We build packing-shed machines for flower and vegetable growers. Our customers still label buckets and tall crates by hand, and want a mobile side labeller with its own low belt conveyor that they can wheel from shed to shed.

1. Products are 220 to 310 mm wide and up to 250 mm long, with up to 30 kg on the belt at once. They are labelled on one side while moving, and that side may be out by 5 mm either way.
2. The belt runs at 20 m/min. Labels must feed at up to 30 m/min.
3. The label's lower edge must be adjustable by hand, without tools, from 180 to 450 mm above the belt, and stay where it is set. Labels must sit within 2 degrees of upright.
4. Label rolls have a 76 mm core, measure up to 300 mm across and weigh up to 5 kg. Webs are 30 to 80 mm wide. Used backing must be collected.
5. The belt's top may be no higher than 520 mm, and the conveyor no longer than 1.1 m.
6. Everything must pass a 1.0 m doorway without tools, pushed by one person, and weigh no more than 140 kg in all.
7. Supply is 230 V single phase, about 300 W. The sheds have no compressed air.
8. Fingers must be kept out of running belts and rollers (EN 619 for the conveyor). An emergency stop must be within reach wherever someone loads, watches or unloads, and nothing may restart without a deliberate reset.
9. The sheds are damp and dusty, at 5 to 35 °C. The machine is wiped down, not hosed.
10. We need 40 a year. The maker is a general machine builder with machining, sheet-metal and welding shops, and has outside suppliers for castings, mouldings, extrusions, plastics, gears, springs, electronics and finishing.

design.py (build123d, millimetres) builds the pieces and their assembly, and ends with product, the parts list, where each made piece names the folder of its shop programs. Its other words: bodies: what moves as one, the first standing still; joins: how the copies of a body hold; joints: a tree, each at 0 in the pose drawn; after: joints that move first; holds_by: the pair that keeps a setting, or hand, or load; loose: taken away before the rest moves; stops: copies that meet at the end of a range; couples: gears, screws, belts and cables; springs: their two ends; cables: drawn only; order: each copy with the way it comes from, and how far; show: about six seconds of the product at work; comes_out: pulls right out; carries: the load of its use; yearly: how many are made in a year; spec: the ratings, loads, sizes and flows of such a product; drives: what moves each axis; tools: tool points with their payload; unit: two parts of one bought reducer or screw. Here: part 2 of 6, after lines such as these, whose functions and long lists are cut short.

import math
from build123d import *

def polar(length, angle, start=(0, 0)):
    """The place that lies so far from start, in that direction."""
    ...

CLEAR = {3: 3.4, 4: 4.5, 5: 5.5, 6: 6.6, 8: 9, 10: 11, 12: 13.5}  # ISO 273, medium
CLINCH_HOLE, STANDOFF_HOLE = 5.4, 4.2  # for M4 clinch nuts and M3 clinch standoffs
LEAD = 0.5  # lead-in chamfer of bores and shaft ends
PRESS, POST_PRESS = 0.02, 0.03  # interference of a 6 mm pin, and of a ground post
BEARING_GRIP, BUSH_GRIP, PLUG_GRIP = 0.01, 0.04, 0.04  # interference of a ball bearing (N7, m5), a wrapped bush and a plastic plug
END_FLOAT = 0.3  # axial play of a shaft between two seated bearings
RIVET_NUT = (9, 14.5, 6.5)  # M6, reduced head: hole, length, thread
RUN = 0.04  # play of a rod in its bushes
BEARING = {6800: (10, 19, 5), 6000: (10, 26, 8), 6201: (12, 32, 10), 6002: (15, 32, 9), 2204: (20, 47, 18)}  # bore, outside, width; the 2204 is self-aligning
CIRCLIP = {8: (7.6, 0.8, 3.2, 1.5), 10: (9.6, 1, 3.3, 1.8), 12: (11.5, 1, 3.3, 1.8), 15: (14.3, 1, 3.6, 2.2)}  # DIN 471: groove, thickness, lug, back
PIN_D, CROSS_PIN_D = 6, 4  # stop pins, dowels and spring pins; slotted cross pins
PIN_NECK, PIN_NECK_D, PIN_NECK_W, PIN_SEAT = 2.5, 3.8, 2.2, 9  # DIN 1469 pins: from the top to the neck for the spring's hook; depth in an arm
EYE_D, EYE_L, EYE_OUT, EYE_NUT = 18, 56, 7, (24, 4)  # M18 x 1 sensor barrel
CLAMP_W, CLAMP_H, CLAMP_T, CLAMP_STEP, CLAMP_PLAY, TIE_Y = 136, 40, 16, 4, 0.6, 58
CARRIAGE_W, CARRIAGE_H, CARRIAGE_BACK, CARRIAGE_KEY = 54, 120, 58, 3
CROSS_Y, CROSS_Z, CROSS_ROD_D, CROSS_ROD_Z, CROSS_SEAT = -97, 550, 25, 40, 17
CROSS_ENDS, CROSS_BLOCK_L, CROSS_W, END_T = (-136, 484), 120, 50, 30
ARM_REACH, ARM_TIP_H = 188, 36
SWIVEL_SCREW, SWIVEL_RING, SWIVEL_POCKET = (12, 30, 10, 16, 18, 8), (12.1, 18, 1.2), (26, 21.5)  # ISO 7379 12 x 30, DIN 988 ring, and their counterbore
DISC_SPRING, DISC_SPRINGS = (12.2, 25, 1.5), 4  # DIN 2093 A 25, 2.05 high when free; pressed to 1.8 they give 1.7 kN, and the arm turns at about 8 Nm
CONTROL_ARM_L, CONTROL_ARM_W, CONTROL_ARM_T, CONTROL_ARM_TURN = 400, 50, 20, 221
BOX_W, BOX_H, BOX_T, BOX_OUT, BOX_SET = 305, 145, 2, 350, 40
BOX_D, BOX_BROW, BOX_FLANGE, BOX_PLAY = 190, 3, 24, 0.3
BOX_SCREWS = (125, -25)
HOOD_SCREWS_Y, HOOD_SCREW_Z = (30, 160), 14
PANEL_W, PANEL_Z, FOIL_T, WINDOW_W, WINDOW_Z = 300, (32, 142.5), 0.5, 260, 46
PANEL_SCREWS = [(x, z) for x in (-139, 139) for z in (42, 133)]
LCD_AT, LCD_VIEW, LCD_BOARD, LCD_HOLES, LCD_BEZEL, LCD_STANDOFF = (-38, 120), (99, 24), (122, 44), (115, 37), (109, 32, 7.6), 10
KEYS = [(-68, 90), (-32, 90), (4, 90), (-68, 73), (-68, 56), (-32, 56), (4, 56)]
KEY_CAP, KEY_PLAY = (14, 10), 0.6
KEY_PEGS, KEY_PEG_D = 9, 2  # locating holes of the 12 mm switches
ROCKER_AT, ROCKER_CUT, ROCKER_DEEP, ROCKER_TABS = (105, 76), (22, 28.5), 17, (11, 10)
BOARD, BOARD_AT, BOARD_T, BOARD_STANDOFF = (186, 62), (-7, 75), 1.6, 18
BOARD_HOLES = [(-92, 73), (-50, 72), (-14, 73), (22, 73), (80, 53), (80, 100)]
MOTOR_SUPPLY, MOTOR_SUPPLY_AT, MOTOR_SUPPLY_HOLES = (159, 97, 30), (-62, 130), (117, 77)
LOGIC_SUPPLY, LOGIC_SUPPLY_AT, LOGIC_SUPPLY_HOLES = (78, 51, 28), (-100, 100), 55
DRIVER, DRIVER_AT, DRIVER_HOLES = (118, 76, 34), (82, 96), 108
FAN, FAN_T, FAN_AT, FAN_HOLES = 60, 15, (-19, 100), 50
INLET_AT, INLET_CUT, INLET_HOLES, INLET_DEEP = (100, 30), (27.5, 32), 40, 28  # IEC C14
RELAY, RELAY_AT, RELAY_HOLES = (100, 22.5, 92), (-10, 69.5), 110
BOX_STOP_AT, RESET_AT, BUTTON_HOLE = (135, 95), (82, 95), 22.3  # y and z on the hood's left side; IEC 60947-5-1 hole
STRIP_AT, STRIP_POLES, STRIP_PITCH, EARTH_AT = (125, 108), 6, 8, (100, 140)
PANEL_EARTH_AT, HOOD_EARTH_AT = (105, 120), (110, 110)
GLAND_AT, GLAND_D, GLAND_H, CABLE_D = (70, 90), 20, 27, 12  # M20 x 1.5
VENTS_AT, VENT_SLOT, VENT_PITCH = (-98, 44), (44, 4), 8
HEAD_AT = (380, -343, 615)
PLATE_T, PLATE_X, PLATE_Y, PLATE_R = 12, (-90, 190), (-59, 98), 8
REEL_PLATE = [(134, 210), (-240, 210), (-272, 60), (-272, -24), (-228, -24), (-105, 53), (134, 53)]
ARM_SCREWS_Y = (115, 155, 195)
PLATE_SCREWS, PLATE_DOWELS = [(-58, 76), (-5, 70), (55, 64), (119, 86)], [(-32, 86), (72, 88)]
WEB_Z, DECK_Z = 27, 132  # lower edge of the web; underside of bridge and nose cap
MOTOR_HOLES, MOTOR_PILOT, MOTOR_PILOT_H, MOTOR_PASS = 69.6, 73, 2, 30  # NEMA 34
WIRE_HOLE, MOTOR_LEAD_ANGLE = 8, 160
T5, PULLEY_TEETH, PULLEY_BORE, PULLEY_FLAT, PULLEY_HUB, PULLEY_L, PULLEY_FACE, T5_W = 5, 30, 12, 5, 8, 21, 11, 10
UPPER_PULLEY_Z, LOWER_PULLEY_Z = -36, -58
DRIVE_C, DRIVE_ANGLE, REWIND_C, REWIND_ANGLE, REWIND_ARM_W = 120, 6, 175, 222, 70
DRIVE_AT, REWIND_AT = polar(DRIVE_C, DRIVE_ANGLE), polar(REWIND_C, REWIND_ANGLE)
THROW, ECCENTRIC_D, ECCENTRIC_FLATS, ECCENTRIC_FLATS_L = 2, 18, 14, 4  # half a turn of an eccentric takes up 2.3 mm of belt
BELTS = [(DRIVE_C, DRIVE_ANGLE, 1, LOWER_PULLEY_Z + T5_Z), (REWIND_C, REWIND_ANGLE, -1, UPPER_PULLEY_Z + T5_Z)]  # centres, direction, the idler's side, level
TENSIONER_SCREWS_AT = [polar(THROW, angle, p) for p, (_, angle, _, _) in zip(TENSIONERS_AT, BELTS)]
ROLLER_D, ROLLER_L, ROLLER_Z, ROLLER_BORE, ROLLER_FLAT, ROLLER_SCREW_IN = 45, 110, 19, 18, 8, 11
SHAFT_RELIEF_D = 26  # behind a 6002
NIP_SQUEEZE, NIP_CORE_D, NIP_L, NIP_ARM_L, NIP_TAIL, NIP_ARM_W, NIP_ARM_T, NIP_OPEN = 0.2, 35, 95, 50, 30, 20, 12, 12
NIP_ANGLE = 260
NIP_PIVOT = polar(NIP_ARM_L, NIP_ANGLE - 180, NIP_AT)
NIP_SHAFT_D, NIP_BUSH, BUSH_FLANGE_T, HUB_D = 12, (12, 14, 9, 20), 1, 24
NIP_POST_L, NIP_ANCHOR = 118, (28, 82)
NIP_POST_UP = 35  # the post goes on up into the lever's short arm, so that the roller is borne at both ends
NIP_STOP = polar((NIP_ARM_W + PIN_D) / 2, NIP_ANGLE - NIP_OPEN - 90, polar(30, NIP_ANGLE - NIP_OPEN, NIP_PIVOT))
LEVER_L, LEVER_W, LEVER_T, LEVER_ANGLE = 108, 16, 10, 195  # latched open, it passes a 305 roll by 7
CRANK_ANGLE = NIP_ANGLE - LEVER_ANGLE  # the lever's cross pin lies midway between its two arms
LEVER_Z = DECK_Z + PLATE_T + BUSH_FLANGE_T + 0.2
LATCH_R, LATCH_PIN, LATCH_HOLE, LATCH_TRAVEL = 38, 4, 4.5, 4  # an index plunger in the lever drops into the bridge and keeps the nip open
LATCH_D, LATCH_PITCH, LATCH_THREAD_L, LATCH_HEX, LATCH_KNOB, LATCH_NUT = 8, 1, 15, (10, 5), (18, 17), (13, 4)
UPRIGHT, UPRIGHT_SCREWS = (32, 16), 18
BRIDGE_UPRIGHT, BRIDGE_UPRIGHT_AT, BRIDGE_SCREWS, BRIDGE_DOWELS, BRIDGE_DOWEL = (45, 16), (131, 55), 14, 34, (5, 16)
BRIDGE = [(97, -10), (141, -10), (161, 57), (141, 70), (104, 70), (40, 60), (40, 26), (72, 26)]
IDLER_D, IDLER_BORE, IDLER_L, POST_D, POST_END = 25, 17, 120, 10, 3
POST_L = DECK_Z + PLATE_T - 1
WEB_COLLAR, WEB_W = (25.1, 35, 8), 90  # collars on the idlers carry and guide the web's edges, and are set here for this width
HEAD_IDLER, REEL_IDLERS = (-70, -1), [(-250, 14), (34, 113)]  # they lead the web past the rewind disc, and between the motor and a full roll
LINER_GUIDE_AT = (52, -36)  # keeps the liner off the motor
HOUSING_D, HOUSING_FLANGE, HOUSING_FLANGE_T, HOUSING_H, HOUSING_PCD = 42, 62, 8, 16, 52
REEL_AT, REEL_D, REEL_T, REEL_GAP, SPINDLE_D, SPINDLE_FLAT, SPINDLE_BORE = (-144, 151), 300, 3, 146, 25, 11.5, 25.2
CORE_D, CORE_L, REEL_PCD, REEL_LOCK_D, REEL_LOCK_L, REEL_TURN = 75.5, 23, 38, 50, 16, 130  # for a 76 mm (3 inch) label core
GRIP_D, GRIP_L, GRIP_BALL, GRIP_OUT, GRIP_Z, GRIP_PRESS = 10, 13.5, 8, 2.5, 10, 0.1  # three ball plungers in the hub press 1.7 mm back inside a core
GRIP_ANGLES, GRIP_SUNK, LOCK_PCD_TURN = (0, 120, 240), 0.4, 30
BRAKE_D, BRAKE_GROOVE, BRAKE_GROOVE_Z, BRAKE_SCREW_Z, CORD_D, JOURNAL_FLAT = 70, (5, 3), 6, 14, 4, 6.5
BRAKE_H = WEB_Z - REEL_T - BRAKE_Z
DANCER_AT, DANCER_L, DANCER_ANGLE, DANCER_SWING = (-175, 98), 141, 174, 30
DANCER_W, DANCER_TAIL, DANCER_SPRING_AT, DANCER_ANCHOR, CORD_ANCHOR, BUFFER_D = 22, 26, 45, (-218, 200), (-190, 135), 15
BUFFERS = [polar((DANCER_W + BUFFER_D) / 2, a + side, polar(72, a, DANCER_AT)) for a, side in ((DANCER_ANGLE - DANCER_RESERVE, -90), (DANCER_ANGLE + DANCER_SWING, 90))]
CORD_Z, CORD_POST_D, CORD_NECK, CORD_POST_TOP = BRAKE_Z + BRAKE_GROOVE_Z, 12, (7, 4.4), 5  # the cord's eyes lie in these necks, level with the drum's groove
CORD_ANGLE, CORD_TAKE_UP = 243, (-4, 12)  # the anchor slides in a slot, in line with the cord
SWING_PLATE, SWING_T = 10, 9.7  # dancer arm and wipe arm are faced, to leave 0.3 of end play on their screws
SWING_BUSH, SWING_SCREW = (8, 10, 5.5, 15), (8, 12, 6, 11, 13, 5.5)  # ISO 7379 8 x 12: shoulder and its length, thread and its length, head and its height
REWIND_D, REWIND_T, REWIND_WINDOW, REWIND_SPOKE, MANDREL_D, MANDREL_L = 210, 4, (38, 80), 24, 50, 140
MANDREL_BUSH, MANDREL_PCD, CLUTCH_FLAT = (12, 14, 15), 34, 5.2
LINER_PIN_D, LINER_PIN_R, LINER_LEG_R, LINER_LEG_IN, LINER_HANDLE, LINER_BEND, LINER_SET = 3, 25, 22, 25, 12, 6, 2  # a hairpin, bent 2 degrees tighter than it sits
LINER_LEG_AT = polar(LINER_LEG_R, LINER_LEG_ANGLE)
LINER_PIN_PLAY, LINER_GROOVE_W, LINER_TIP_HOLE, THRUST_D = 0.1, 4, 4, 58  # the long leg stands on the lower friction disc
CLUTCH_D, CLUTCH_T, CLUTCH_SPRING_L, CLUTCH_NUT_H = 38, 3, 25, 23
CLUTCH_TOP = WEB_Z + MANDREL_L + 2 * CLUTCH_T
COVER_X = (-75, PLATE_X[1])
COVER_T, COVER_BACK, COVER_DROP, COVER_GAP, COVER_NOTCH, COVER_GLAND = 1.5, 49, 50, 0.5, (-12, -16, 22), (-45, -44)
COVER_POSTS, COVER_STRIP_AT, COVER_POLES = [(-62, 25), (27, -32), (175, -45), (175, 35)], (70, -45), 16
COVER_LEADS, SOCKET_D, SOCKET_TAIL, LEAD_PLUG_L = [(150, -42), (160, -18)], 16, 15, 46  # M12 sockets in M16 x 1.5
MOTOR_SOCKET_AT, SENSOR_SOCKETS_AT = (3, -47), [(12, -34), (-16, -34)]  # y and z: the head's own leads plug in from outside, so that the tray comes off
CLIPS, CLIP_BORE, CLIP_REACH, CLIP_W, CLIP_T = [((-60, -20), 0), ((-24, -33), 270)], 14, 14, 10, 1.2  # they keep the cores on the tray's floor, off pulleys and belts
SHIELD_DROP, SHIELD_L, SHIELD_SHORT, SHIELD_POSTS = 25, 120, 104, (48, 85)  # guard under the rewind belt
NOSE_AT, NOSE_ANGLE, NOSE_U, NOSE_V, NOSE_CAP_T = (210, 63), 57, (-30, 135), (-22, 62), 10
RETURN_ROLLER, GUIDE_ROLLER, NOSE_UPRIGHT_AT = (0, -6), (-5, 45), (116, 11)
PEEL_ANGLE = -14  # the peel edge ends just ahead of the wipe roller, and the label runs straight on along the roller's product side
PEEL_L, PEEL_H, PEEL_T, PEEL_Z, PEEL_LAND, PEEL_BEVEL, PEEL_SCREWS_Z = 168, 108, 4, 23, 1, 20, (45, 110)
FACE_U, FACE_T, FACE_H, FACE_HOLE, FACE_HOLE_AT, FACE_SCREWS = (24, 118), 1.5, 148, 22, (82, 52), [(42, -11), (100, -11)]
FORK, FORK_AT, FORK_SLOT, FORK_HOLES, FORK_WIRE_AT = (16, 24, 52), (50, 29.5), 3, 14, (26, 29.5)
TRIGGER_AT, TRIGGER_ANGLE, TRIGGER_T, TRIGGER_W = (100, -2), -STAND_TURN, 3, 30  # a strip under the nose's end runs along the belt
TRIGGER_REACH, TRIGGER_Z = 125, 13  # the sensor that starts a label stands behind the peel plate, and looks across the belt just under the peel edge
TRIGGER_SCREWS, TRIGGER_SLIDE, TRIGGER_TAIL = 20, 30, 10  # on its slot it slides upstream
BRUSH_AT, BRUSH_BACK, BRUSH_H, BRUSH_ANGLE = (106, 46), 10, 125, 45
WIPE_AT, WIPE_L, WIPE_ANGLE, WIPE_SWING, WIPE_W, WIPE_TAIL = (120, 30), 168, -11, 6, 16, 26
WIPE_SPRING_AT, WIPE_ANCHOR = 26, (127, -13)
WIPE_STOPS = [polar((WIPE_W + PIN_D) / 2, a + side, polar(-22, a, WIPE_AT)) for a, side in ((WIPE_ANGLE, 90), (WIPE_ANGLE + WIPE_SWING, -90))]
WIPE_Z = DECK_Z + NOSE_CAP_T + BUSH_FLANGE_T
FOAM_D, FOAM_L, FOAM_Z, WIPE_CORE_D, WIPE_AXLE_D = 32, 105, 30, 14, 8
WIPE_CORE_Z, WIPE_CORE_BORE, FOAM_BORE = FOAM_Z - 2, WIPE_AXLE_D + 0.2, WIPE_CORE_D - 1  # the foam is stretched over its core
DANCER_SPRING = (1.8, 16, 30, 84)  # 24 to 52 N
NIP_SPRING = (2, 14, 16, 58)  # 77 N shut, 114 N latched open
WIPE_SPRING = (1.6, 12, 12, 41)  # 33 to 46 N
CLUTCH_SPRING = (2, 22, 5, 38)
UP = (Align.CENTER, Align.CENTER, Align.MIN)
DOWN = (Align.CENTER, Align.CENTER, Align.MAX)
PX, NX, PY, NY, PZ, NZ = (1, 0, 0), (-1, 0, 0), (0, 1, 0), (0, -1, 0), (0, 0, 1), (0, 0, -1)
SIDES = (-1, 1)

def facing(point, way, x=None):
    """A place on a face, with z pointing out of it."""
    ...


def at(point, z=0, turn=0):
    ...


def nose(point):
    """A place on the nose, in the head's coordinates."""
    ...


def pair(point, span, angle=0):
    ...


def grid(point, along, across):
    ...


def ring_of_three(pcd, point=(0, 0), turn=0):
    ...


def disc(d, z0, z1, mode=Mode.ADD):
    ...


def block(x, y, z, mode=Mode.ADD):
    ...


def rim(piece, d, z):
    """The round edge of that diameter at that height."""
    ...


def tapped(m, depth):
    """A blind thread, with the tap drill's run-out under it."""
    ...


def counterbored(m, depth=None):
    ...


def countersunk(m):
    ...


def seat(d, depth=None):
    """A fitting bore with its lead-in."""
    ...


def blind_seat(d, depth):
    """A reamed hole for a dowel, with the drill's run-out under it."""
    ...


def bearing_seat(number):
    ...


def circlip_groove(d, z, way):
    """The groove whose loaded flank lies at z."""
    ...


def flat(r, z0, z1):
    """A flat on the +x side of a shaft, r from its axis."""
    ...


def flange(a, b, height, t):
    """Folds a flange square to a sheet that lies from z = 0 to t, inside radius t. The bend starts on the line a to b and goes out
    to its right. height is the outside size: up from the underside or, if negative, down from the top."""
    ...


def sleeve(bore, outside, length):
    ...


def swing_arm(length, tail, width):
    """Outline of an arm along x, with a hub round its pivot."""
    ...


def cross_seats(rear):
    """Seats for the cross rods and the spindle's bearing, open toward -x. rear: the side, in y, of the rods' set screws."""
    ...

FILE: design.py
def make_end_block():
    with BuildPart() as end:
        block((0, END_T), (-CROSS_W / 2, CROSS_W / 2), (-CARRIAGE_H / 2, CARRIAGE_H / 2))
        cross_seats(-1)
    return end.part


def make_head_arm():
    """The cross slide's inner end; the reel plate lies on its step."""
    side, top, step = CROSS_W / 2, CARRIAGE_H / 2, HEAD_AT[2] - 2 * PLATE_T - CROSS_Z
    with BuildPart() as arm:
        with BuildSketch(Plane.YZ) as outline:
            Polygon((side, -top), (side, top), (-side, top), (-side, step), (-ARM_REACH, step), (-ARM_REACH, step - ARM_TIP_H), (-side, -top), align=None)
            fillet(outline.vertices(), 6.5)
        extrude(amount=END_T)
        cross_seats(1)
        with Locations(*[(END_T / 2, HEAD_AT[1] + y - CROSS_Y, step) for y in ARM_SCREWS_Y]):
            tapped(8, 16)
    return arm.part


def make_control_arm():
    with BuildPart() as arm:
        with BuildSketch():
            Rectangle(CONTROL_ARM_L, CONTROL_ARM_W, align=(Align.MIN, Align.CENTER))
            Circle(CONTROL_ARM_W / 2)
        extrude(amount=CONTROL_ARM_T)
        Hole(SWIVEL_SCREW[2] / 2)  # M10
        with Locations(*[(BOX_OUT - x, 0, CONTROL_ARM_T) for x in BOX_SCREWS]):
            tapped(6, 12)
    return arm.part


# ================= Control box =================
CASE_X = BOX_W / 2 - BOX_T - BOX_PLAY  # outside of the case's side flanges
FLOOR_M3 = [*grid(MOTOR_SUPPLY_AT, *MOTOR_SUPPLY_HOLES), *pair(RELAY_AT, RELAY_HOLES), *pair(STRIP_AT, (STRIP_POLES - 2) * STRIP_PITCH, 90)]
BACK_M3 = [*pair(LOGIC_SUPPLY_AT, LOGIC_SUPPLY_HOLES), *pair(INLET_AT, INLET_HOLES)]
BACK_M4 = [*pair(DRIVER_AT, DRIVER_HOLES), *grid(FAN_AT, FAN_HOLES, FAN_HOLES)]


def make_case():
    """Floor, front and back of the control box, in one fold."""
    t, half, near, far = BOX_T, CASE_X - 2 * BOX_T, 2 * BOX_T, BOX_D - 2 * BOX_T
    with BuildPart() as case:
        block((-half, half), (near, far), (0, t))
        flange((-half, near), (half, near), PANEL_Z[1], t)
        flange((half, far), (-half, far), PANEL_Z[1], t)
        flange((half, near + t), (half, far - t), BOX_FLANGE, t)
        flange((-half, far - t), (-half, near + t), BOX_FLANGE, t)
        with BuildSketch(Plane.XZ):
            with Locations((0, WINDOW_Z)):
                RectangleRounded(WINDOW_W, BOX_H, 4, align=(Align.CENTER, Align.MIN))
            with Locations(*PANEL_SCREWS):
                Circle(CLINCH_HOLE / 2)
        extrude(amount=-t, mode=Mode.SUBTRACT)
        with BuildSketch(Plane.XZ.offset(-BOX_D)):
            with Locations(*BACK_M3):
                Circle(CLEAR[3] / 2)
            with Locations(*BACK_M4):
                Circle(CLEAR[4] / 2)
            with Locations(INLET_AT):
                RectangleRounded(*INLET_CUT, 1.5)
            with Locations(FAN_AT), GridLocations(0, VENT_PITCH, 1, 5):
                SlotOverall(*VENT_SLOT)
        extrude(amount=t, mode=Mode.SUBTRACT)
        with BuildSketch():
            with Locations(*FLOOR_M3):
                Circle(CLEAR[3] / 2)
            with Locations(*[(x, BOX_SET) for x in BOX_SCREWS]):
                Circle(CLEAR[6] / 2)
            with Locations(EARTH_AT):
                Circle(CLEAR[4] / 2)
            with Locations(GLAND_AT):
                Circle(GLAND_D / 2 + 0.1)
            with Locations(VENTS_AT), GridLocations(0, VENT_PITCH, 1, 7):
                SlotOverall(*VENT_SLOT)
        extrude(amount=t, mode=Mode.SUBTRACT)
        with Locations(*[facing((0, y, HOOD_SCREW_Z), PX) for y in HOOD_SCREWS_Y]):
            Hole(CLINCH_HOLE / 2)
    return case.part


def make_hood():
    half = BOX_W / 2 - 2 * BOX_T
    with BuildPart() as hood:
        block((-half, half), (-BOX_BROW, BOX_D), (0, BOX_T))
        flange((half, -BOX_BROW), (half, BOX_D), -BOX_H, BOX_T)
        flange((-half, BOX_D), (-half, -BOX_BROW), -BOX_H, BOX_T)
        with Locations(*[facing((0, y, HOOD_SCREW_Z + BOX_T - BOX_H), PX) for y in HOOD_SCREWS_Y]):
            Hole(CLEAR[4] / 2)
        with Locations(HOOD_EARTH_AT):
            Hole(4 / 2)  # for an M4 clinch stud
        with Locations(*[facing((-BOX_W / 2, y, z + BOX_T - BOX_H), NX) for y, z in (BOX_STOP_AT, RESET_AT)]):
            Hole(BUTTON_HOLE / 2, BOX_T)
    return hood.part


def panel_face():
    with BuildSketch() as face:
        with Locations((0, sum(PANEL_Z) / 2)):
            RectangleRounded(PANEL_W, PANEL_Z[1] - PANEL_Z[0], 2)
        with Locations(*PANEL_SCREWS):
            Circle(CLEAR[4] / 2, mode=Mode.SUBTRACT)
        with Locations(LCD_AT):
            RectangleRounded(*LCD_VIEW, 1, mode=Mode.SUBTRACT)
        with Locations(*KEYS):
            RectangleRounded(KEY_CAP[0] + KEY_PLAY, KEY_CAP[1] + KEY_PLAY, 2, mode=Mode.SUBTRACT)
        with Locations(ROCKER_AT):
            RectangleRounded(*ROCKER_CUT, 0.3, mode=Mode.SUBTRACT)
    return face.sketch


def make_front_panel():
    with BuildPart() as panel:
        extrude(panel_face(), BOX_T)
        with Locations(*grid(LCD_AT, *LCD_HOLES), *BOARD_HOLES):
            Hole(STANDOFF_HOLE / 2)
        with Locations(PANEL_EARTH_AT):
            Hole(4 / 2)  # for an M4 clinch stud
    return panel.part


def make_front_foil():
    with BuildPart() as foil:
        extrude(panel_face(), FOIL_T)
    return foil.part


def make_control_board():
    with BuildPart() as board:
        with BuildSketch():
            Rectangle(*BOARD)
            with Locations(*[(x - BOARD_AT[0], z - BOARD_AT[1]) for x, z in BOARD_HOLES]):
                Circle(3.2 / 2, mode=Mode.SUBTRACT)
            with Locations(*[(x - BOARD_AT[0], z - BOARD_AT[1]) for x, z in KEYS]), GridLocations(0, KEY_PEGS, 1, 2):
                Circle(KEY_PEG_D / 2, mode=Mode.SUBTRACT)
        extrude(amount=BOARD_T)
    return board.part


# ================= Head: plates and covers =================
ARM_SCREW_X = CROSS_ENDS[1] + END_T / 2 - HEAD_AT[0]
NOSE_UPRIGHT_SCREWS = pair(NOSE_UPRIGHT_AT, UPRIGHT_SCREWS, PEEL_ANGLE)
UPRIGHT_FEET = [nose(p) for p in NOSE_UPRIGHT_SCREWS]
BRIDGE_SCREWS_AT, BRIDGE_DOWELS_AT = pair(BRIDGE_UPRIGHT_AT, BRIDGE_SCREWS), pair(BRIDGE_UPRIGHT_AT, BRIDGE_DOWELS)
TRIGGER_SCREWS_AT = [polar(back, TRIGGER_ANGLE - 90, nose(TRIGGER_AT)) for back in (0, TRIGGER_SCREWS)]
CORD_SLOT = [polar(s, CORD_ANGLE, CORD_ANCHOR) for s in CORD_TAKE_UP]
SHIELD_POSTS_AT = [polar(REWIND_C - r, REWIND_ANGLE) for r in SHIELD_POSTS]
NOSE_UNITS = [*pair(FORK_AT, FORK_HOLES, 90), BRUSH_AT]


def housing_seat(point, turn):
    with Locations(point):
        seat(HOUSING_D)
    with Locations(*ring_of_three(HOUSING_PCD, point, turn)):
        Hole(4 / 2)


def make_reel_plate():
    with BuildPart() as plate:
        with BuildSketch() as outline:
            Polygon(*REEL_PLATE, align=None)
            fillet(outline.vertices(), PLATE_R)
            with Locations(polar(sum(CORD_TAKE_UP) / 2, CORD_ANGLE, CORD_ANCHOR)):
                SlotCenterToCenter(math.dist(*CORD_SLOT), CLEAR[6], rotation=CORD_ANGLE, mode=Mode.SUBTRACT)
        extrude(amount=-PLATE_T)
        housing_seat(REEL_AT, 0)
        with Locations(*[(ARM_SCREW_X, y) for y in ARM_SCREWS_Y]):
            countersunk(8)
        with Locations(*PLATE_SCREWS, DANCER_AT):
            Hole(6 / 2)  # M6
        with Locations(*BUFFERS):
            Hole(4 / 2)  # M4
        with Locations(*PLATE_DOWELS, DANCER_ANCHOR):
            seat(PIN_D - PRESS)
        with Locations(*REEL_IDLERS):
            seat(POST_D - POST_PRESS)
    return plate.part


def make_head_plate():
    with BuildPart() as plate:
        with BuildSketch() as outline:
            with Locations((PLATE_X[0], PLATE_Y[0])):
                Rectangle(PLATE_X[1] - PLATE_X[0], PLATE_Y[1] - PLATE_Y[0], align=(Align.MIN, Align.MIN))
            with Locations(at((0, 0), turn=REWIND_ANGLE)):
                Rectangle(REWIND_C + REWIND_ARM_W / 2, REWIND_ARM_W, align=(Align.MIN, Align.CENTER))
            with Locations(at(nose((NOSE_U[1], NOSE_V[0])), turn=NOSE_ANGLE)):
                Rectangle(NOSE_U[1] - 3 * NOSE_U[0], NOSE_V[1] - NOSE_V[0], align=(Align.MAX, Align.MIN))
            fillet(outline.vertices(), PLATE_R)
        extrude(amount=-PLATE_T)
        Hole(MOTOR_PILOT / 2, MOTOR_PILOT_H + 0.5)
        chamfer(rim(plate, MOTOR_PILOT, 0), LEAD)
        Hole(MOTOR_PASS / 2)
        housing_seat(REWIND_AT, REWIND_ANGLE - 180)
        with Locations(DRIVE_AT):
            bearing_seat(6002)
            Hole(SHAFT_RELIEF_D / 2)
        with Locations(NIP_PIVOT):
            seat(NIP_BUSH[1])
        with Locations(HEAD_IDLER, LINER_GUIDE_AT, nose(RETURN_ROLLER), nose(GUIDE_ROLLER)):
            seat(POST_D - POST_PRESS)
        with Locations(NIP_ANCHOR, NIP_STOP):
            seat(PIN_D - PRESS)
        with Locations(*PLATE_DOWELS):
            seat(PIN_D + PRESS)
        with Locations(*BRIDGE_DOWELS_AT):
            blind_seat(BRIDGE_DOWEL[0] + PRESS, BRIDGE_DOWEL[1] / 2 + LEAD)
        with Locations(*PLATE_SCREWS):
            counterbored(6)
        with Locations(*grid((0, 0), MOTOR_HOLES, MOTOR_HOLES), *TENSIONER_SCREWS_AT):
            Hole(5 / 2)  # M5
        with Locations(*COVER_POSTS, *SHIELD_POSTS_AT, *TRIGGER_SCREWS_AT):
            Hole(4 / 2)  # M4
        with Locations(*map(nose, NOSE_UNITS)):
            Hole(CLEAR[4] / 2)
        with Locations(nose(FORK_WIRE_AT)):
            seat(WIRE_HOLE)
        with Locations(*[facing((*p, -PLATE_T), NZ) for p in UPRIGHT_FEET]):
            countersunk(5)
        with Locations(*[facing((*p, -PLATE_T), NZ) for p in BRIDGE_SCREWS_AT]):
            counterbored(5)
    return plate.part


def make_belt_cover():
    """A tray under the head plate, notched where the rewind belt leaves."""
    t, high = COVER_T, COVER_DROP + COVER_T - COVER_GAP
    x0, x1, y0, y1 = COVER_X[0] + 2 * t, COVER_X[1] - 2 * t, PLATE_Y[0] + 2 * t, COVER_BACK - 2 * t
    floor = -PLATE_T - COVER_DROP - t
    with BuildPart() as cover:
        block((x0, x1), (y0, y1), (0, t))
        flange((x0, y0), (x1, y0), high, t)
        flange((x1, y1), (x0, y1), high, t)
        flange((x1, y0 + t), (x1, y1 - t), high, t)
        flange((x0, y1 - t), (x0, y0 + t), high, t)
        block((COVER_X[0], COVER_NOTCH[0]), (PLATE_Y[0], COVER_NOTCH[1]), (COVER_NOTCH[2], high), Mode.SUBTRACT)
        with Locations(*COVER_POSTS, *[p for p, _ in CLIPS]):
            Hole(CLEAR[4] / 2, t)
        with Locations(*pair(COVER_STRIP_AT, (COVER_POLES - 2) * STRIP_PITCH)):
            Hole(CLEAR[3] / 2, t)
        with Locations(*COVER_LEADS):
            Hole(SOCKET_D / 2 + 0.1, t)
        with Locations(facing((COVER_GLAND[0], COVER_BACK, COVER_GLAND[1] - floor), PY)):
            Hole(GLAND_D / 2 + 0.1, t)
        with Locations(facing((COVER_X[0], MOTOR_SOCKET_AT[0], MOTOR_SOCKET_AT[1] - floor), NX), *[facing((COVER_X[1], y, z - floor), PX) for y, z in SENSOR_SOCKETS_AT]):
            Hole(SOCKET_D / 2 + 0.1, t)
    return cover.part


def make_rewind_guard():
    """A channel under the rewind belt; its origin lies under the rewind shaft, x toward the motor."""
    t, half, high = COVER_T, REWIND_ARM_W / 2 - 2 * COVER_T, SHIELD_DROP + COVER_T - COVER_GAP
    with BuildPart() as guard:
        block((-half, SHIELD_L), (-half, half), (0, t))
        flange((t - half, -half), (SHIELD_L, -half), high, t)
        flange((SHIELD_SHORT, half), (t - half, half), high, t)  # it ends short of the belt's idler
        flange((-half, half - t), (-half, t - half), high, t)
        with Locations(*[(x, 0) for x in SHIELD_POSTS]):
            Hole(CLEAR[4] / 2)
    return guard.part


def make_upright():
    """Carries the nose cap and the peel plate."""
    with BuildPart() as upright:
        Box(*UPRIGHT, DECK_Z, align=UP)
        with Locations(*[facing((*p, z), way) for p in pair((0, 0), UPRIGHT_SCREWS) for z, way in ((0, NZ), (DECK_Z, PZ))]):
            tapped(5, 13)
        with Locations(*[facing((0, 0, z), NY) for z in PEEL_SCREWS_Z]):
            Hole(4 / 2)  # M4
    return upright.part


# ================= Head: web drive =================
def make_bridge_upright():
    """Two dowels in each end keep the bridge's bearing and bush over those in the head plate."""
    with BuildPart() as upright:
        Box(*BRIDGE_UPRIGHT, DECK_Z, align=UP)
        for z, way in ((0, NZ), (DECK_Z, PZ)):
            with Locations(*[facing((*p, z), way) for p in pair((0, 0), BRIDGE_SCREWS)]):
                tapped(5, 13)
            with Locations(*[facing((*p, z), way) for p in pair((0, 0), BRIDGE_DOWELS)]):
                blind_seat(BRIDGE_DOWEL[0] - PRESS, BRIDGE_DOWEL[1] / 2)
    return upright.part


def make_bridge():
    """Holds the tops of drive shaft and nip shaft; its origin lies in the drive shaft's axis."""
    with BuildPart() as bridge:
        with Locations((-DRIVE_AT[0], -DRIVE_AT[1])):
            with BuildSketch() as outline:
                Polygon(*[(x - DRIVE_AT[0], y - DRIVE_AT[1]) for x, y in BRIDGE], align=None)
                fillet(outline.vertices(), PLATE_R)
            extrude(amount=PLATE_T)
            with Locations(at(NIP_PIVOT, PLATE_T)):
                seat(NIP_BUSH[1])
            with Locations(*[at(p, PLATE_T) for p in BRIDGE_SCREWS_AT]):
                counterbored(5)
            with Locations(*[facing((*p, 0), NZ) for p in BRIDGE_DOWELS_AT]):
                seat(BRIDGE_DOWEL[0] + PRESS)
            with Locations(polar(LATCH_R, LEVER_ANGLE - NIP_OPEN, NIP_PIVOT)):
                Hole(LATCH_HOLE / 2)
        with Locations(facing((0, 0, 0), NZ)):
            bearing_seat(6002)
            Hole(SHAFT_RELIEF_D / 2)
    return bridge.part


def make_drive_shaft():
    journal, _, width = BEARING[6002]
    with BuildPart() as shaft:
        disc(ROLLER_BORE, 0, DECK_Z - END_FLOAT)
        disc(journal, LOWER_PULLEY_Z + PULLEY_L, DECK_Z + width + 1)
        disc(PULLEY_BORE, LOWER_PULLEY_Z, 0)
        chamfer(rim(shaft, PULLEY_BORE, LOWER_PULLEY_Z) + rim(shaft, journal, LOWER_PULLEY_Z + PULLEY_L) + rim(shaft, journal, DECK_Z + width + 1), LEAD)
        flat(PULLEY_FLAT, LOWER_PULLEY_Z, LOWER_PULLEY_Z + PULLEY_FACE)
        flat(ROLLER_FLAT, ROLLER_Z, ROLLER_Z + ROLLER_L)
    return shaft.part


def make_drive_roller():
    """Knurled to grip the liner."""
    with BuildPart() as roller:
        disc(ROLLER_D, 0, ROLLER_L)
        Hole(ROLLER_BORE / 2)
        chamfer(roller.edges().filter_by(GeomType.CIRCLE), LEAD)
        with Locations(*[facing((ROLLER_D / 2, 0, z), PX) for z in (ROLLER_SCREW_IN, ROLLER_L - ROLLER_SCREW_IN)]):
            Hole(5 / 2, ROLLER_D / 2)  # M5
    return roller.part


def eccentric(level):
    """Hub of the idler for the belt at that level. Its origin lies on the bearing's upper face; a spanner turns it by its flats."""
    bore, _, width = BEARING[6201]
    drop = -PLATE_T - level - width / 2
    with BuildPart() as hub:
        disc(bore, -width, 0)
        disc(ECCENTRIC_D, 0, drop)
        chamfer(rim(hub, bore, -width), LEAD)
        for s in SIDES:
            block((-ECCENTRIC_D, ECCENTRIC_D), (s * ECCENTRIC_FLATS / 2, s * ECCENTRIC_D), (0, ECCENTRIC_FLATS_L), Mode.SUBTRACT)
        with Locations((THROW, 0)):
            Hole(CLEAR[5] / 2)
    return hub.part


def make_drive_tensioner():
    return eccentric(BELTS[0][3])


def make_tensioner():
    return eccentric(BELTS[1][3])


NIP_CLIP_Z = DECK_Z - END_FLOAT - CIRCLIP[NIP_SHAFT_D][1]  # under the bridge, so that the lever can't lift the shaft out


def make_nip_shaft():
    low, top = BUSH_FLANGE_T - NIP_BUSH[2], LEVER_Z + LEVER_T
    with BuildPart() as shaft:
        disc(NIP_SHAFT_D - RUN, low, top)
        chamfer(shaft.edges().filter_by(GeomType.CIRCLE), LEAD)
        circlip_groove(NIP_SHAFT_D, NIP_CLIP_Z, 1)
        with Locations(facing((0, 0, BUSH_FLANGE_T + NIP_ARM_T / 2), PY), facing((0, 0, top - LEVER_T / 2), (*polar(1, -CRANK_ANGLE / 2), 0))):
            Hole(CROSS_PIN_D / 2)
    return shaft.part


def pinned_hub(thick, angle):
    with Locations((0, 0, thick)):
        seat(NIP_SHAFT_D)
    with Locations(facing((0, 0, thick / 2), (*polar(1, angle), 0))):
        Hole(CROSS_PIN_D / 2)


def make_nip_arm():
    with BuildPart() as arm:
        extrude(swing_arm(NIP_ARM_L, NIP_TAIL, NIP_ARM_W), NIP_ARM_T)
        pinned_hub(NIP_ARM_T, 90)
        with Locations((NIP_ARM_L, 0, NIP_ARM_T)):
            seat(POST_D - POST_PRESS)
        with Locations((-NIP_TAIL, 0, NIP_ARM_T)):
            seat(PIN_D - PRESS)
    return arm.part


def make_nip_lever():
    """A bell crank: its short arm lies over the nip arm and holds the top of the nip post."""
    with BuildPart() as lever:
        with BuildSketch() as outline:
            Circle(HUB_D / 2)
            for length, angle in ((LEVER_L, 0), (NIP_ARM_L, CRANK_ANGLE)):
                with Locations(polar(length / 2, angle)):
                    SlotCenterToCenter(length, LEVER_W, rotation=angle)
            fillet([v for v in outline.vertices() if math.hypot(v.X, v.Y) < LEVER_W], 6)
        extrude(amount=LEVER_T)
        pinned_hub(LEVER_T, CRANK_ANGLE / 2)
        with Locations(at(polar(NIP_ARM_L, CRANK_ANGLE), LEVER_T)):
            seat(POST_D + PRESS)
        with Locations((LATCH_R, 0)):
            Hole(LATCH_D / 2)  # M8 x 1
    return lever.part


def post(length, roller, top=0):
    """Pressed into a plate; a roller turns on it between two circlips, just under z = 0. A post that ends there is tapped."""
    with BuildPart() as pin:
        disc(POST_D, -length, top)
        chamfer(pin.edges().filter_by(GeomType.CIRCLE), LEAD)
        circlip_groove(POST_D, -POST_END, 1)
        circlip_groove(POST_D, -POST_END - roller, -1)
        if not top:
            tapped(5, 12)
    return pin.part


def make_idler_post():
    return post(POST_L, IDLER_L)


def make_long_post():
    return post(POST_L + PLATE_T, IDLER_L)


def make_nip_post():
    return post(NIP_POST_L, NIP_L, NIP_POST_UP)


def make_liner_guide():
    """A smooth post that the liner slides round. Its top lies at z = 0."""
    with BuildPart() as pin:
        disc(POST_D, -POST_L, 0)
        chamfer(pin.edges().filter_by(GeomType.CIRCLE), LEAD)
    return pin.part


def roller_tube(d, length):
    with BuildPart() as tube:
        disc(d, 0, length)
        chamfer(tube.edges().filter_by(GeomType.CIRCLE), LEAD)
        Hole(IDLER_BORE / 2)
        with Locations((0, 0, length), facing((0, 0, 0), NZ)):
            bearing_seat(6800)
    return tube.part


def make_idler_roller():
    return roller_tube(IDLER_D, IDLER_L)


def make_black_roller():
    return roller_tube(IDLER_D, IDLER_L)


def make_web_collar():
    bore, outside, length = WEB_COLLAR
    with BuildPart() as collar:
        disc(outside, 0, length)
        Hole(bore / 2)
        chamfer(collar.edges().filter_by(GeomType.CIRCLE), LEAD)
        with Locations(facing((outside / 2, 0, length / 2), PX)):
            Hole(4 / 2, outside / 2)  # M4
    return collar.part


def make_nip_core():
    return roller_tube(NIP_CORE_D, NIP_L)


def make_nip_tyre():
    return sleeve(NIP_CORE_D, ROLLER_D, NIP_L)


# ================= Head: unwind and rewind =================
def make_spindle_housing():
    """Two 6002 for the unwind or the rewind; its flange lies on the plate at z = 0."""
    with BuildPart() as housing:
        disc(HOUSING_D - RUN, -PLATE_T, HOUSING_H)
        disc(HOUSING_FLANGE, 0, HOUSING_FLANGE_T)
        chamfer(rim(housing, HOUSING_D - RUN, -PLATE_T) + rim(housing, HOUSING_D - RUN, HOUSING_H), LEAD)
        Hole(SHAFT_RELIEF_D / 2)
        with Locations((0, 0, HOUSING_H), facing((0, 0, -PLATE_T), NZ)):
            bearing_seat(6002)
        with Locations(*ring_of_three(HOUSING_PCD)):
            Hole(CLEAR[4] / 2)
    return housing.part


def make_unwind_spindle():
    """z = 0 is the top of its housing."""
    journal, low, top = BEARING[6002][0], -HOUSING_H - PLATE_T, BRAKE_H + 2 * REEL_T + REEL_GAP + REEL_LOCK_L
    with BuildPart() as spindle:
        disc(journal, low - 4, BRAKE_H)
        disc(SPINDLE_D, BRAKE_H, top)
        chamfer(rim(spindle, journal, low - 4) + rim(spindle, SPINDLE_D, top), LEAD)
        circlip_groove(journal, low, -1)
        flat(JOURNAL_FLAT, BRAKE_SCREW_Z - 5, BRAKE_SCREW_Z + 5)
        flat(SPINDLE_FLAT, BRAKE_H + REEL_T + CORE_L, top)  # the reel lock's screw bears on this at any web height
    return spindle.part


def make_brake_drum():
    """Stands on the upper bearing's inner ring and carries the roll."""
    wide, deep = BRAKE_GROOVE
    with BuildPart() as drum:
        disc(BEARING[6002][0] + 5, 0, 1)
        disc(BRAKE_D, 1, BRAKE_H)
        chamfer(rim(drum, BRAKE_D, 1) + rim(drum, BRAKE_D, BRAKE_H), LEAD)
        disc(BRAKE_D, BRAKE_GROOVE_Z - wide / 2, BRAKE_GROOVE_Z + wide / 2, Mode.SUBTRACT)
        disc(BRAKE_D - 2 * deep, BRAKE_GROOVE_Z - wide / 2, BRAKE_GROOVE_Z + wide / 2)
        with Locations((0, 0, BRAKE_H)):
            seat(BEARING[6002][0])
        with Locations(*[at(p, BRAKE_H) for p in ring_of_three(REEL_PCD)]):
            tapped(4, 11)
        with Locations(facing((BRAKE_D / 2, 0, BRAKE_SCREW_Z), PX)):
            Hole(5 / 2, BRAKE_D / 2)  # M5
    return drum.part


def make_reel_disc():
    with BuildPart() as plate:
        disc(REEL_D, 0, REEL_T)
        Hole(SPINDLE_D / 2 + 0.25)
        with Locations(*ring_of_three(REEL_PCD)):
            Hole(CLEAR[4] / 2)
    return plate.part

def make_core_hub():
    with BuildPart() as hub:
        disc(CORE_D, 0, CORE_L)
        chamfer(rim(hub, CORE_D, CORE_L), 4)
        with Locations((0, 0, CORE_L)):
            seat(SPINDLE_BORE)
        with Locations(*[at(p, CORE_L) for p in ring_of_three(REEL_PCD)]):
            counterbored(4)
        with Locations(*[facing((*polar(CORE_D / 2, a), GRIP_Z), (*polar(1, a), 0)) for a in GRIP_ANGLES]):
            Hole(GRIP_D / 2, CORE_D / 2)
    return hub.part


def make_reel_lock():
    with BuildPart() as lock:
        disc(REEL_LOCK_D, 0, REEL_LOCK_L)
        chamfer(rim(lock, REEL_LOCK_D, REEL_LOCK_L), 2)
        with Locations(facing((0, 0, 0), NZ)):
            seat(SPINDLE_BORE)
        with Locations(*[facing((*p, 0), NZ) for p in ring_of_three(REEL_PCD, turn=LOCK_PCD_TURN)]):
            tapped(4, 10.5)
        with Locations(facing((REEL_LOCK_D / 2, 0, REEL_LOCK_L / 2), PX)):
            Hole(5 / 2, REEL_LOCK_D / 2)  # M5
    return lock.part


def sprung_arm(length, tail, width, end_d, pins):
    with BuildPart() as arm:
        extrude(swing_arm(length, tail, width), SWING_T)
        with Locations((0, 0, SWING_T)):
            seat(SWING_BUSH[1])
        with Locations((length, 0, SWING_T)):
            seat(end_d - POST_PRESS)
        with Locations(*[(x, 0, SWING_T) for x in pins]):
            seat(PIN_D - PRESS)
    return arm.part


def make_dancer_arm():
    return sprung_arm(DANCER_L, DANCER_TAIL, DANCER_W, POST_D, (DANCER_SPRING_AT, -DANCER_TAIL))


def cord_neck(z):
    """Takes an eye of the brake cord."""
    with Locations((0, 0, z)):
        Cylinder(CORD_POST_D / 2, CORD_NECK[1], mode=Mode.SUBTRACT)
        Cylinder(CORD_NECK[0] / 2, CORD_NECK[1])


def make_cord_pin():
    """Pressed into the dancer's tail; z = 0 is the arm's top."""
    neck = CORD_Z + PLATE_T - BUSH_FLANGE_T - SWING_T
    with BuildPart() as pin:
        disc(PIN_D, -PIN_SEAT, 0)
        disc(CORD_POST_D, 0, neck + CORD_POST_TOP)
        chamfer(rim(pin, PIN_D, -PIN_SEAT) + rim(pin, CORD_POST_D, neck + CORD_POST_TOP), LEAD)
        cord_neck(neck)
    return pin.part


def make_cord_anchor():
    """Stands on the reel plate's slot, and is set so that the cord holds the dancer off its buffer."""
    neck = CORD_Z + PLATE_T
    with BuildPart() as anchor:
        disc(CORD_POST_D, 0, neck + CORD_POST_TOP)
        chamfer(rim(anchor, CORD_POST_D, neck + CORD_POST_TOP), LEAD)
        cord_neck(neck)
        with Locations(facing((0, 0, 0), NZ)):
            tapped(6, 14)
    return anchor.part


JOURNAL_Z = (WEB_Z - REWIND_T - 1, WEB_Z + MANDREL_L + 1)  # between these the rewind shaft is round, for the mandrel's bushes


def make_rewind_shaft():
    d, shoulder, top = BEARING[6002][0], CLUTCH_TOP + CLUTCH_T, CLUTCH_TOP + CLUTCH_SPRING_L + CLUTCH_NUT_H
    with BuildPart() as shaft:
        disc(PULLEY_BORE, UPPER_PULLEY_Z, 0)
        disc(d, UPPER_PULLEY_Z + PULLEY_L, JOURNAL_Z[0])
        disc(MANDREL_BUSH[0], JOURNAL_Z[0], shoulder)
        disc(10, shoulder, top)  # M10, for the knurled nut
        chamfer(rim(shaft, PULLEY_BORE, UPPER_PULLEY_Z) + rim(shaft, d, JOURNAL_Z[0]) + rim(shaft, MANDREL_BUSH[0], shoulder), LEAD)
        chamfer(rim(shaft, 10, top), 2 * LEAD)
        circlip_groove(d, -PLATE_T, -1)
        circlip_groove(d, HOUSING_H, 1)
        flat(PULLEY_FLAT, UPPER_PULLEY_Z, UPPER_PULLEY_Z + PULLEY_FACE)
        flat(JOURNAL_FLAT, HOUSING_H + CIRCLIP[d][1], JOURNAL_Z[0])  # each of these two drives a clutch disc
        flat(CLUTCH_FLAT, JOURNAL_Z[1], shoulder)
    return shaft.part


def driven_disc(shaft_d, shaft_flat):
    with BuildPart() as plate:
        disc(CLUTCH_D, 0, CLUTCH_T)
        with BuildSketch():
            Circle(shaft_d / 2 + 0.15)
            with Locations((shaft_flat + 0.15, 0)):
                Rectangle(CLUTCH_D, CLUTCH_D, align=(Align.MIN, Align.CENTER), mode=Mode.SUBTRACT)
        extrude(amount=CLUTCH_T, mode=Mode.SUBTRACT)
    return plate.part


def make_clutch_disc():
    return driven_disc(BEARING[6002][0], JOURNAL_FLAT)


def make_pressure_disc():
    return driven_disc(MANDREL_BUSH[0], CLUTCH_FLAT)


def make_friction_disc():
    """One on top of the mandrel, and one under the control arm."""
    return sleeve(MANDREL_BUSH[0] + 0.5, CLUTCH_D, CLUTCH_T)


def make_thrust_disc():
    """The lower friction disc; it also closes the liner pin's hole."""
    return sleeve(BEARING[6002][0] + 0.5, THRUST_D, CLUTCH_T)


def make_rewind_disc():
    with BuildSketch() as windows:
        Circle(REWIND_WINDOW[1])
        Circle(REWIND_WINDOW[0], mode=Mode.SUBTRACT)
        with PolarLocations(0, 3):
            Rectangle(REWIND_D, REWIND_SPOKE, align=(Align.MIN, Align.CENTER), mode=Mode.SUBTRACT)
        fillet(windows.vertices(), 10)
    with BuildPart() as plate:
        disc(REWIND_D, 0, REWIND_T)
        extrude(windows.sketch, REWIND_T, mode=Mode.SUBTRACT)
        Hole(MANDREL_BUSH[1] / 2)
        with Locations((LINER_PIN_R, 0)):
            Hole(LINER_TIP_HOLE / 2)
        with Locations(*[facing((*p, 0), NZ) for p in pair((0, 0), MANDREL_PCD, 90)]):
            countersunk(4)
    return plate.part


LINER_GROOVE = (LINER_PIN_R - LINER_PIN_D / 2, MANDREL_D), (LINER_PIN_D / 2 - LINER_GROOVE_W, LINER_PIN_D / 2), (0, MANDREL_L)


def make_rewind_mandrel():
    with BuildPart() as mandrel:
        disc(MANDREL_D, 0, MANDREL_L)
        Hole(MANDREL_BUSH[1] / 2)
        chamfer(mandrel.edges().filter_by(GeomType.CIRCLE), LEAD)
        block(*LINER_GROOVE, Mode.SUBTRACT)  # the pin's long leg presses the liner into this groove's corner
        with Locations(at(LINER_LEG_AT, MANDREL_L)):
            Hole((LINER_PIN_D + LINER_PIN_PLAY) / 2, LINER_LEG_IN + 3)
        with Locations(*[facing((*p, 0), NZ) for p in pair((0, 0), MANDREL_PCD, 90)]):
            tapped(4, 10)
    return mandrel.part


LINER_PIN_L, LINER_LEG_L = REWIND_T + MANDREL_L + LINER_HANDLE, LINER_LEG_IN + LINER_HANDLE


def make_liner_pin():
    """A sprung hairpin: its short leg sticks in the mandrel's top, and its long one stands half proud of the groove. Pulled out, it frees the wound liner."""
    with BuildPart() as pin:
        with BuildLine(Plane.XZ):
            Line((0, 0), (0, LINER_PIN_L))
            CenterArc((LINER_BEND, LINER_PIN_L), LINER_BEND, 180, -180)
            Line((2 * LINER_BEND, LINER_PIN_L), (2 * LINER_BEND, LINER_PIN_L - LINER_LEG_L))
        with BuildSketch():
            Circle(LINER_PIN_D / 2)
        sweep()
    return pin.part


# ================= Head: nose =================
def make_nose_cap():
    with BuildPart() as cap:
        with BuildSketch():
            with Locations((sum(NOSE_U) / 2, sum(NOSE_V) / 2)):
                RectangleRounded(NOSE_U[1] - NOSE_U[0], NOSE_V[1] - NOSE_V[0], PLATE_R)
        extrude(amount=-NOSE_CAP_T)
        with Locations(RETURN_ROLLER, GUIDE_ROLLER, *NOSE_UPRIGHT_SCREWS):
            countersunk(5)
        with Locations(WIPE_AT):
            Hole(6 / 2)  # M6
        with Locations(*FACE_SCREWS):
            Hole(4 / 2)  # M4
        with Locations(WIPE_ANCHOR, *WIPE_STOPS):
            seat(PIN_D - PRESS)
    return cap.part


def make_peel_plate():
    """The labels run on its flat face and go straight on; the liner turns back round the edge and along the bevel."""
    # polishing rounds the peel edge and the rear edge; they are drawn square
    run = (PEEL_T - PEEL_LAND) / math.tan(math.radians(PEEL_BEVEL))
    with BuildPart() as plate:
        with BuildSketch(Plane.XZ):
            Polygon((0, 0), (PEEL_L - run, 0), (PEEL_L, PEEL_T - PEEL_LAND), (PEEL_L, PEEL_T), (0, PEEL_T), align=None)
        extrude(amount=-PEEL_H)
        with Locations(*[(UPRIGHT[0] / 2, PEEL_Z + PEEL_H - z, PEEL_T) for z in PEEL_SCREWS_Z]):
            countersunk(4)
    return plate.part


def make_nose_guard():
    """Hangs from the nose cap, between the returning liner and the products."""
    t, bend = FACE_T, NOSE_V[0]
    with BuildPart() as guard:
        block(FACE_U, (bend, FACE_SCREWS[0][1] + 7), (0, t))
        flange((FACE_U[0], bend), (FACE_U[1], bend), -FACE_H, t)
        with Locations(*FACE_SCREWS):
            Hole(CLEAR[4] / 2, t)
        with Locations(facing((FACE_HOLE_AT[0], 0, FACE_HOLE_AT[1] - DECK_Z - NOSE_CAP_T), NY)):
            Hole(FACE_HOLE / 2)
    return guard.part


def make_trigger_bracket():
    """Hangs under the nose, with y along the belt from its front screw; the sensor sits in the tab that is folded up at its far end."""
    t, half, eye = TRIGGER_T, TRIGGER_W / 2, TRIGGER_Z + PLATE_T + TRIGGER_T
    with BuildPart() as bracket:
        block((-half, half), (-TRIGGER_SCREWS - TRIGGER_TAIL, TRIGGER_REACH + half), (0, t))
        fillet(bracket.edges().filter_by(Axis.Z).group_by(Axis.Y)[0], 4)
        flange((half, TRIGGER_REACH - half), (half, TRIGGER_REACH + half), eye + half, t)
        fillet(bracket.faces().sort_by(Axis.Z)[-1].edges().filter_by(Axis.X), 4)
        with BuildSketch():
            with Locations((0, (TRIGGER_SLIDE - TRIGGER_SCREWS) / 2)):
                SlotCenterToCenter(TRIGGER_SLIDE + TRIGGER_SCREWS, CLEAR[4], rotation=90)
        extrude(amount=t, mode=Mode.SUBTRACT)
        with Locations(facing((0, TRIGGER_REACH, eye), PX)):
            Hole(EYE_D / 2 + 0.2)
    return bracket.part


def make_wipe_arm():
    return sprung_arm(WIPE_L, WIPE_TAIL, WIPE_W, WIPE_AXLE_D, (WIPE_SPRING_AT,))


def make_wipe_axle():
    with BuildPart() as axle:
        disc(WIPE_AXLE_D, -4, WIPE_Z + SWING_T - WIPE_CORE_Z)
        chamfer(axle.edges().filter_by(GeomType.CIRCLE), LEAD)
        circlip_groove(WIPE_AXLE_D, 0, -1)
    return axle.part


def make_wipe_core():
    with BuildPart() as core:
        disc(WIPE_CORE_D, 0, WIPE_Z - WIPE_CORE_Z - 0.5)
        chamfer(core.edges().filter_by(GeomType.CIRCLE), LEAD)
        Hole(WIPE_CORE_BORE / 2)
    return core.part


def make_wipe_foam():
    return sleeve(FOAM_BORE, FOAM_D, FOAM_L)


# ================= Springs: all but the clutch's hook into the necks of two pins =================
NIP_HOOKS = (polar(-NIP_TAIL, NIP_ANGLE, NIP_PIVOT), NIP_ANCHOR)
DANCER_HOOKS = (polar(DANCER_SPRING_AT, DANCER_ANGLE, DANCER_AT), DANCER_ANCHOR)
WIPE_HOOKS = (nose(polar(WIPE_SPRING_AT, WIPE_ANGLE, WIPE_AT)), nose(WIPE_ANCHOR))


def fitted(spring, hooks):
    """Each hook bears on the far side of its pin's neck."""
    return math.dist(*hooks) + PIN_NECK_D + spring[0]


def coil(spring, length):
    wire, outside = spring[:2]
    return sleeve(outside - 2 * wire, outside, length)


def make_nip_spring():
    return coil(NIP_SPRING, fitted(NIP_SPRING, NIP_HOOKS))


def make_dancer_spring():
    return coil(DANCER_SPRING, fitted(DANCER_SPRING, DANCER_HOOKS))


def make_wipe_spring():
    return coil(WIPE_SPRING, fitted(WIPE_SPRING, WIPE_HOOKS))


def make_clutch_spring():
    return coil(CLUTCH_SPRING, CLUTCH_SPRING_L)


# ================= Standard parts =================
SOCKET_HEAD = {3: (5.5, 2.5), 4: (7, 3), 5: (8.5, 4), 6: (10, 5), 8: (13, 6), 10: (16, 8)}  # ISO 4762: head, key
BUTTON_HEAD = {3: (5.7, 1.65, 2), 4: (7.6, 2.2, 2.5), 5: (9.5, 2.75, 3), 6: (10.5, 3.3, 4), 10: (17.5, 5.5, 6)}  # ISO 7380: head, height, key
HEXAGON = {3: (5.5, 2, 2.4), 4: (7, 2.8, 3.2), 6: (10, 4, 5.2), 10: (16, 6.4, 8.4), 12: (18, 7.5, 10.8)}  # across flats, head, nut
WASHER = {4: (4.3, 9, 0.8), 5: (5.3, 10, 1), 6: (6.4, 12, 1.6), 8: (8.4, 16, 1.6), 10: (10.5, 20, 2), 12: (13, 24, 2.5)}  # ISO 7089
LARGE_WASHER, TOOTHED_WASHER = (5.3, 15, 1.2), {4: (4.3, 8, 0.5), 6: (6.4, 11, 0.7)}  # ISO 7093, DIN 6798
LOCK_NUT_H = {4: 5, 6: 7, 10: 11.4}  # ISO 10511


def hexagon(flats, z0, z1, mode=Mode.ADD):
    with BuildSketch(Plane.XY.offset(z0)) as outline:
        RegularPolygon(flats / 2, 6, major_radius=False)
    extrude(outline.sketch, z1 - z0, mode=mode)


def socket_screw(m, length):
    head, key = SOCKET_HEAD[m]
    with BuildPart() as screw:
        disc(m, -length, 0)
        disc(head, 0, m)
        chamfer(rim(screw, head, m), m / 10)
        hexagon(key, m, m / 2, Mode.SUBTRACT)
    return screw.part


def button_screw(m, length):
    head, high, key = BUTTON_HEAD[m]
    with BuildPart() as screw:
        with BuildSketch(Plane.XZ):
            with BuildLine():
                Polyline((0.2 * head, high), (0, high), (0, -length), (m / 2, -length), (m / 2, 0), (head / 2, 0), (head / 2, 0.15 * high))
                SagittaArc((0.2 * head, high), (head / 2, 0.15 * high), high / 10)
            make_face()
        revolve()
        hexagon(key, high, high / 3, Mode.SUBTRACT)
    return screw.part


def countersunk_screw(m, length):
    with BuildPart() as screw:
        disc(m, -length, 0)
        Cone(m / 2, 1.12 * m, 0.62 * m, align=DOWN)
        hexagon(0.6 * m, 0, -0.45 * m, Mode.SUBTRACT)
    return screw.part


def hexagon_bolt(m, length):
    with BuildPart() as bolt:
        disc(m, -length, 0)
        hexagon(HEXAGON[m][0], 0, HEXAGON[m][1])
    return bolt.part


def set_screw(m, length):
    with BuildPart() as screw:
        disc(m, -length, 0)
        chamfer(rim(screw, m, -length), 0.12 * m)
        hexagon(m / 2, 0, -m / 2, Mode.SUBTRACT)
    return screw.part


def nut(m):
    with BuildPart() as body:
        hexagon(HEXAGON[m][0], 0, HEXAGON[m][2])
        Hole(m / 2)
    return body.part


def washer(m):
    return sleeve(*WASHER[m])


def lock_nut(m):
    with BuildPart() as body:
        hexagon(HEXAGON[m][0], 0, HEXAGON[m][2])
        disc(0.9 * HEXAGON[m][0], 0, LOCK_NUT_H[m])
        Hole(m / 2)
    return body.part


def make_rivet_nut():
    """Its head lies flush in the hole's chamfer."""
    hole, length, threaded = RIVET_NUT
    with BuildPart() as body:
        disc(hole, -length, 0)  # the collar that folds out behind the wall is left off
        Cone(hole / 2, hole / 2 + LEAD, LEAD, align=DOWN)
        Hole(6 / 2)
        Hole(7.2 / 2, length - threaded)
    return body.part


def clinch_stud(m, length):
    with BuildPart() as stud:
        disc(m, 0, length)
        chamfer(rim(stud, m, length), LEAD)
    return stud.part


def toothed_washer(m):
    bore, outside, thick = TOOTHED_WASHER[m]
    with BuildPart() as ring:
        disc(outside, 0, thick)
        Hole(bore / 2)
        with PolarLocations(outside / 2, 9):
            Box(2, 0.6, 4 * thick, mode=Mode.SUBTRACT)
    return ring.part


def dowel(d, length):
    with BuildPart() as pin:
        disc(d, 0, length)
        chamfer(pin.edges().filter_by(GeomType.CIRCLE), LEAD)
    return pin.part


def knurled_nut(m):
    with BuildPart() as body:
        disc(2 * m, 0, CLUTCH_NUT_H)
        disc(4 * m, CLUTCH_NUT_H - m, CLUTCH_NUT_H)
        Hole(m / 2)
    return body.part


def clinch_nut(m):
    with BuildPart() as body:
        disc(CLINCH_HOLE, -0.9, 0)
        disc(7.9, 0, 2)
        Hole(m / 2)
    return body.part


def clinch_standoff(m, length):
    return sleeve(m, STANDOFF_HOLE, length)


STANDARD_SHAPES = {"ISO4762": socket_screw, "ISO7380": button_screw, "ISO10642": countersunk_screw, "ISO4017": hexagon_bolt, "ISO4026": set_screw,
                   "ISO4032": nut, "ISO7089": washer, "ISO2338": dowel, "DIN466": knurled_nut, "CLINCH": clinch_nut, "STANDOFF": clinch_standoff,
                   "ISO10511": lock_nut, "STUD": clinch_stud}


def standard(code):
    """A fastener by its catalogue name, such as ISO4762 M8x20."""
    family, size = code.split()
    return STANDARD_SHAPES[family](*map(int, size.lstrip("M").split("x")))


def inner_ring(number):
    bore, outside, width = BEARING[number]
    return sleeve(bore, bore + 0.32 * (outside - bore), width)


def outer_ring(number):
    bore, outside, width = BEARING[number]
    with BuildPart() as ring:
        disc(outside, 0, width)
        Hole((bore + 0.32 * (outside - bore)) / 2 + 0.05)
        for z in (0, width - 0.3):  # the seals lie under the faces
            disc(outside - 0.3 * (outside - bore), z, z + 0.3, Mode.SUBTRACT)
    return ring.part


def circlip(d):
    groove, thick, lug, back = CIRCLIP[d]
    with BuildPart() as ring:
        with BuildSketch():
            with Locations((-0.2 * back, 0)):
                Circle(groove / 2 + 0.8 * back)
            Rectangle(groove / 2 + lug, 2.5 * lug, align=(Align.MIN, Align.CENTER))
            Circle(groove / 2 + lug, mode=Mode.INTERSECT)
            Circle(groove / 2, mode=Mode.SUBTRACT)
            Rectangle(d, 0.7 * lug, align=(Align.MIN, Align.CENTER), mode=Mode.SUBTRACT)
        extrude(amount=thick)
    return ring.part


def wrapped_bush(bore, seat_d, length):
    return sleeve(bore, seat_d + BUSH_GRIP, length)


def flanged_bush(bore, outside, length, flange_d):
    with BuildPart() as bush:
        disc(outside, BUSH_FLANGE_T - length, 0)
        disc(flange_d, 0, BUSH_FLANGE_T)
        Hole(bore / 2)
    return bush.part


def spring_pin(d, length):
    with BuildPart() as pin:
        disc(d, -length / 2, length / 2)
        Hole(0.3 * d)
        block((0, d), (-0.25, 0.25), (-length, length), Mode.SUBTRACT)
    return pin.part


def necked_pin(length):
    """DIN 1469, with its top at z = 0."""
    with BuildPart() as pin:
        disc(PIN_D, -length, 0)
        with Locations((0, 0, -PIN_NECK)):
            Cylinder(PIN_D / 2, PIN_NECK_W, mode=Mode.SUBTRACT)
            Cylinder(PIN_NECK_D / 2, PIN_NECK_W)
    return pin.part


def hexagon_standoff(length):
    with BuildPart() as standoff:
        hexagon(7, 0, length)
        disc(4, -8, 0)
        disc(4, length - 9, length, Mode.SUBTRACT)
    return standoff.part


def shoulder_screw(size):
    d, length, m, threaded, head, high = size
    with BuildPart() as screw:
        disc(m, -threaded, 0)
        disc(d - RUN, 0, length)
        disc(head, length, length + high)
        hexagon(d / 2, length + high, length + 0.4 * high, Mode.SUBTRACT)
    return screw.part


SWIVEL_FLOOR = CLUTCH_T + CLAMP_H - SWIVEL_POCKET[1]  # from the arm down to the counterbore's floor
DISC_SPRING_H = (SWIVEL_SCREW[1] - SWIVEL_FLOOR - SWIVEL_RING[2]) / DISC_SPRINGS


def make_disc_spring():
    """As fitted, with its inner edge up."""
    bore, outside, t = DISC_SPRING
    with BuildPart() as spring:
        with BuildSketch(Plane.XZ):
            Polygon((outside / 2, 0), (outside / 2, t), (bore / 2, DISC_SPRING_H), (bore / 2, DISC_SPRING_H - t), align=None)
        revolve()
    return spring.part


def make_latch_body():
    """z = 0 is the end of its thread."""
    with BuildPart() as body:
        disc(LATCH_D, 0, LATCH_THREAD_L)
        hexagon(LATCH_HEX[0], LATCH_THREAD_L, LATCH_THREAD_L + LATCH_HEX[1])
        Hole(LATCH_PIN / 2 + 0.03)
        disc(LATCH_PIN + 1.6, LATCH_PIN, LATCH_PIN + 2 + LATCH_TRAVEL, Mode.SUBTRACT)  # chamber for the pin's collar; the spring in it is left off
    return body.part
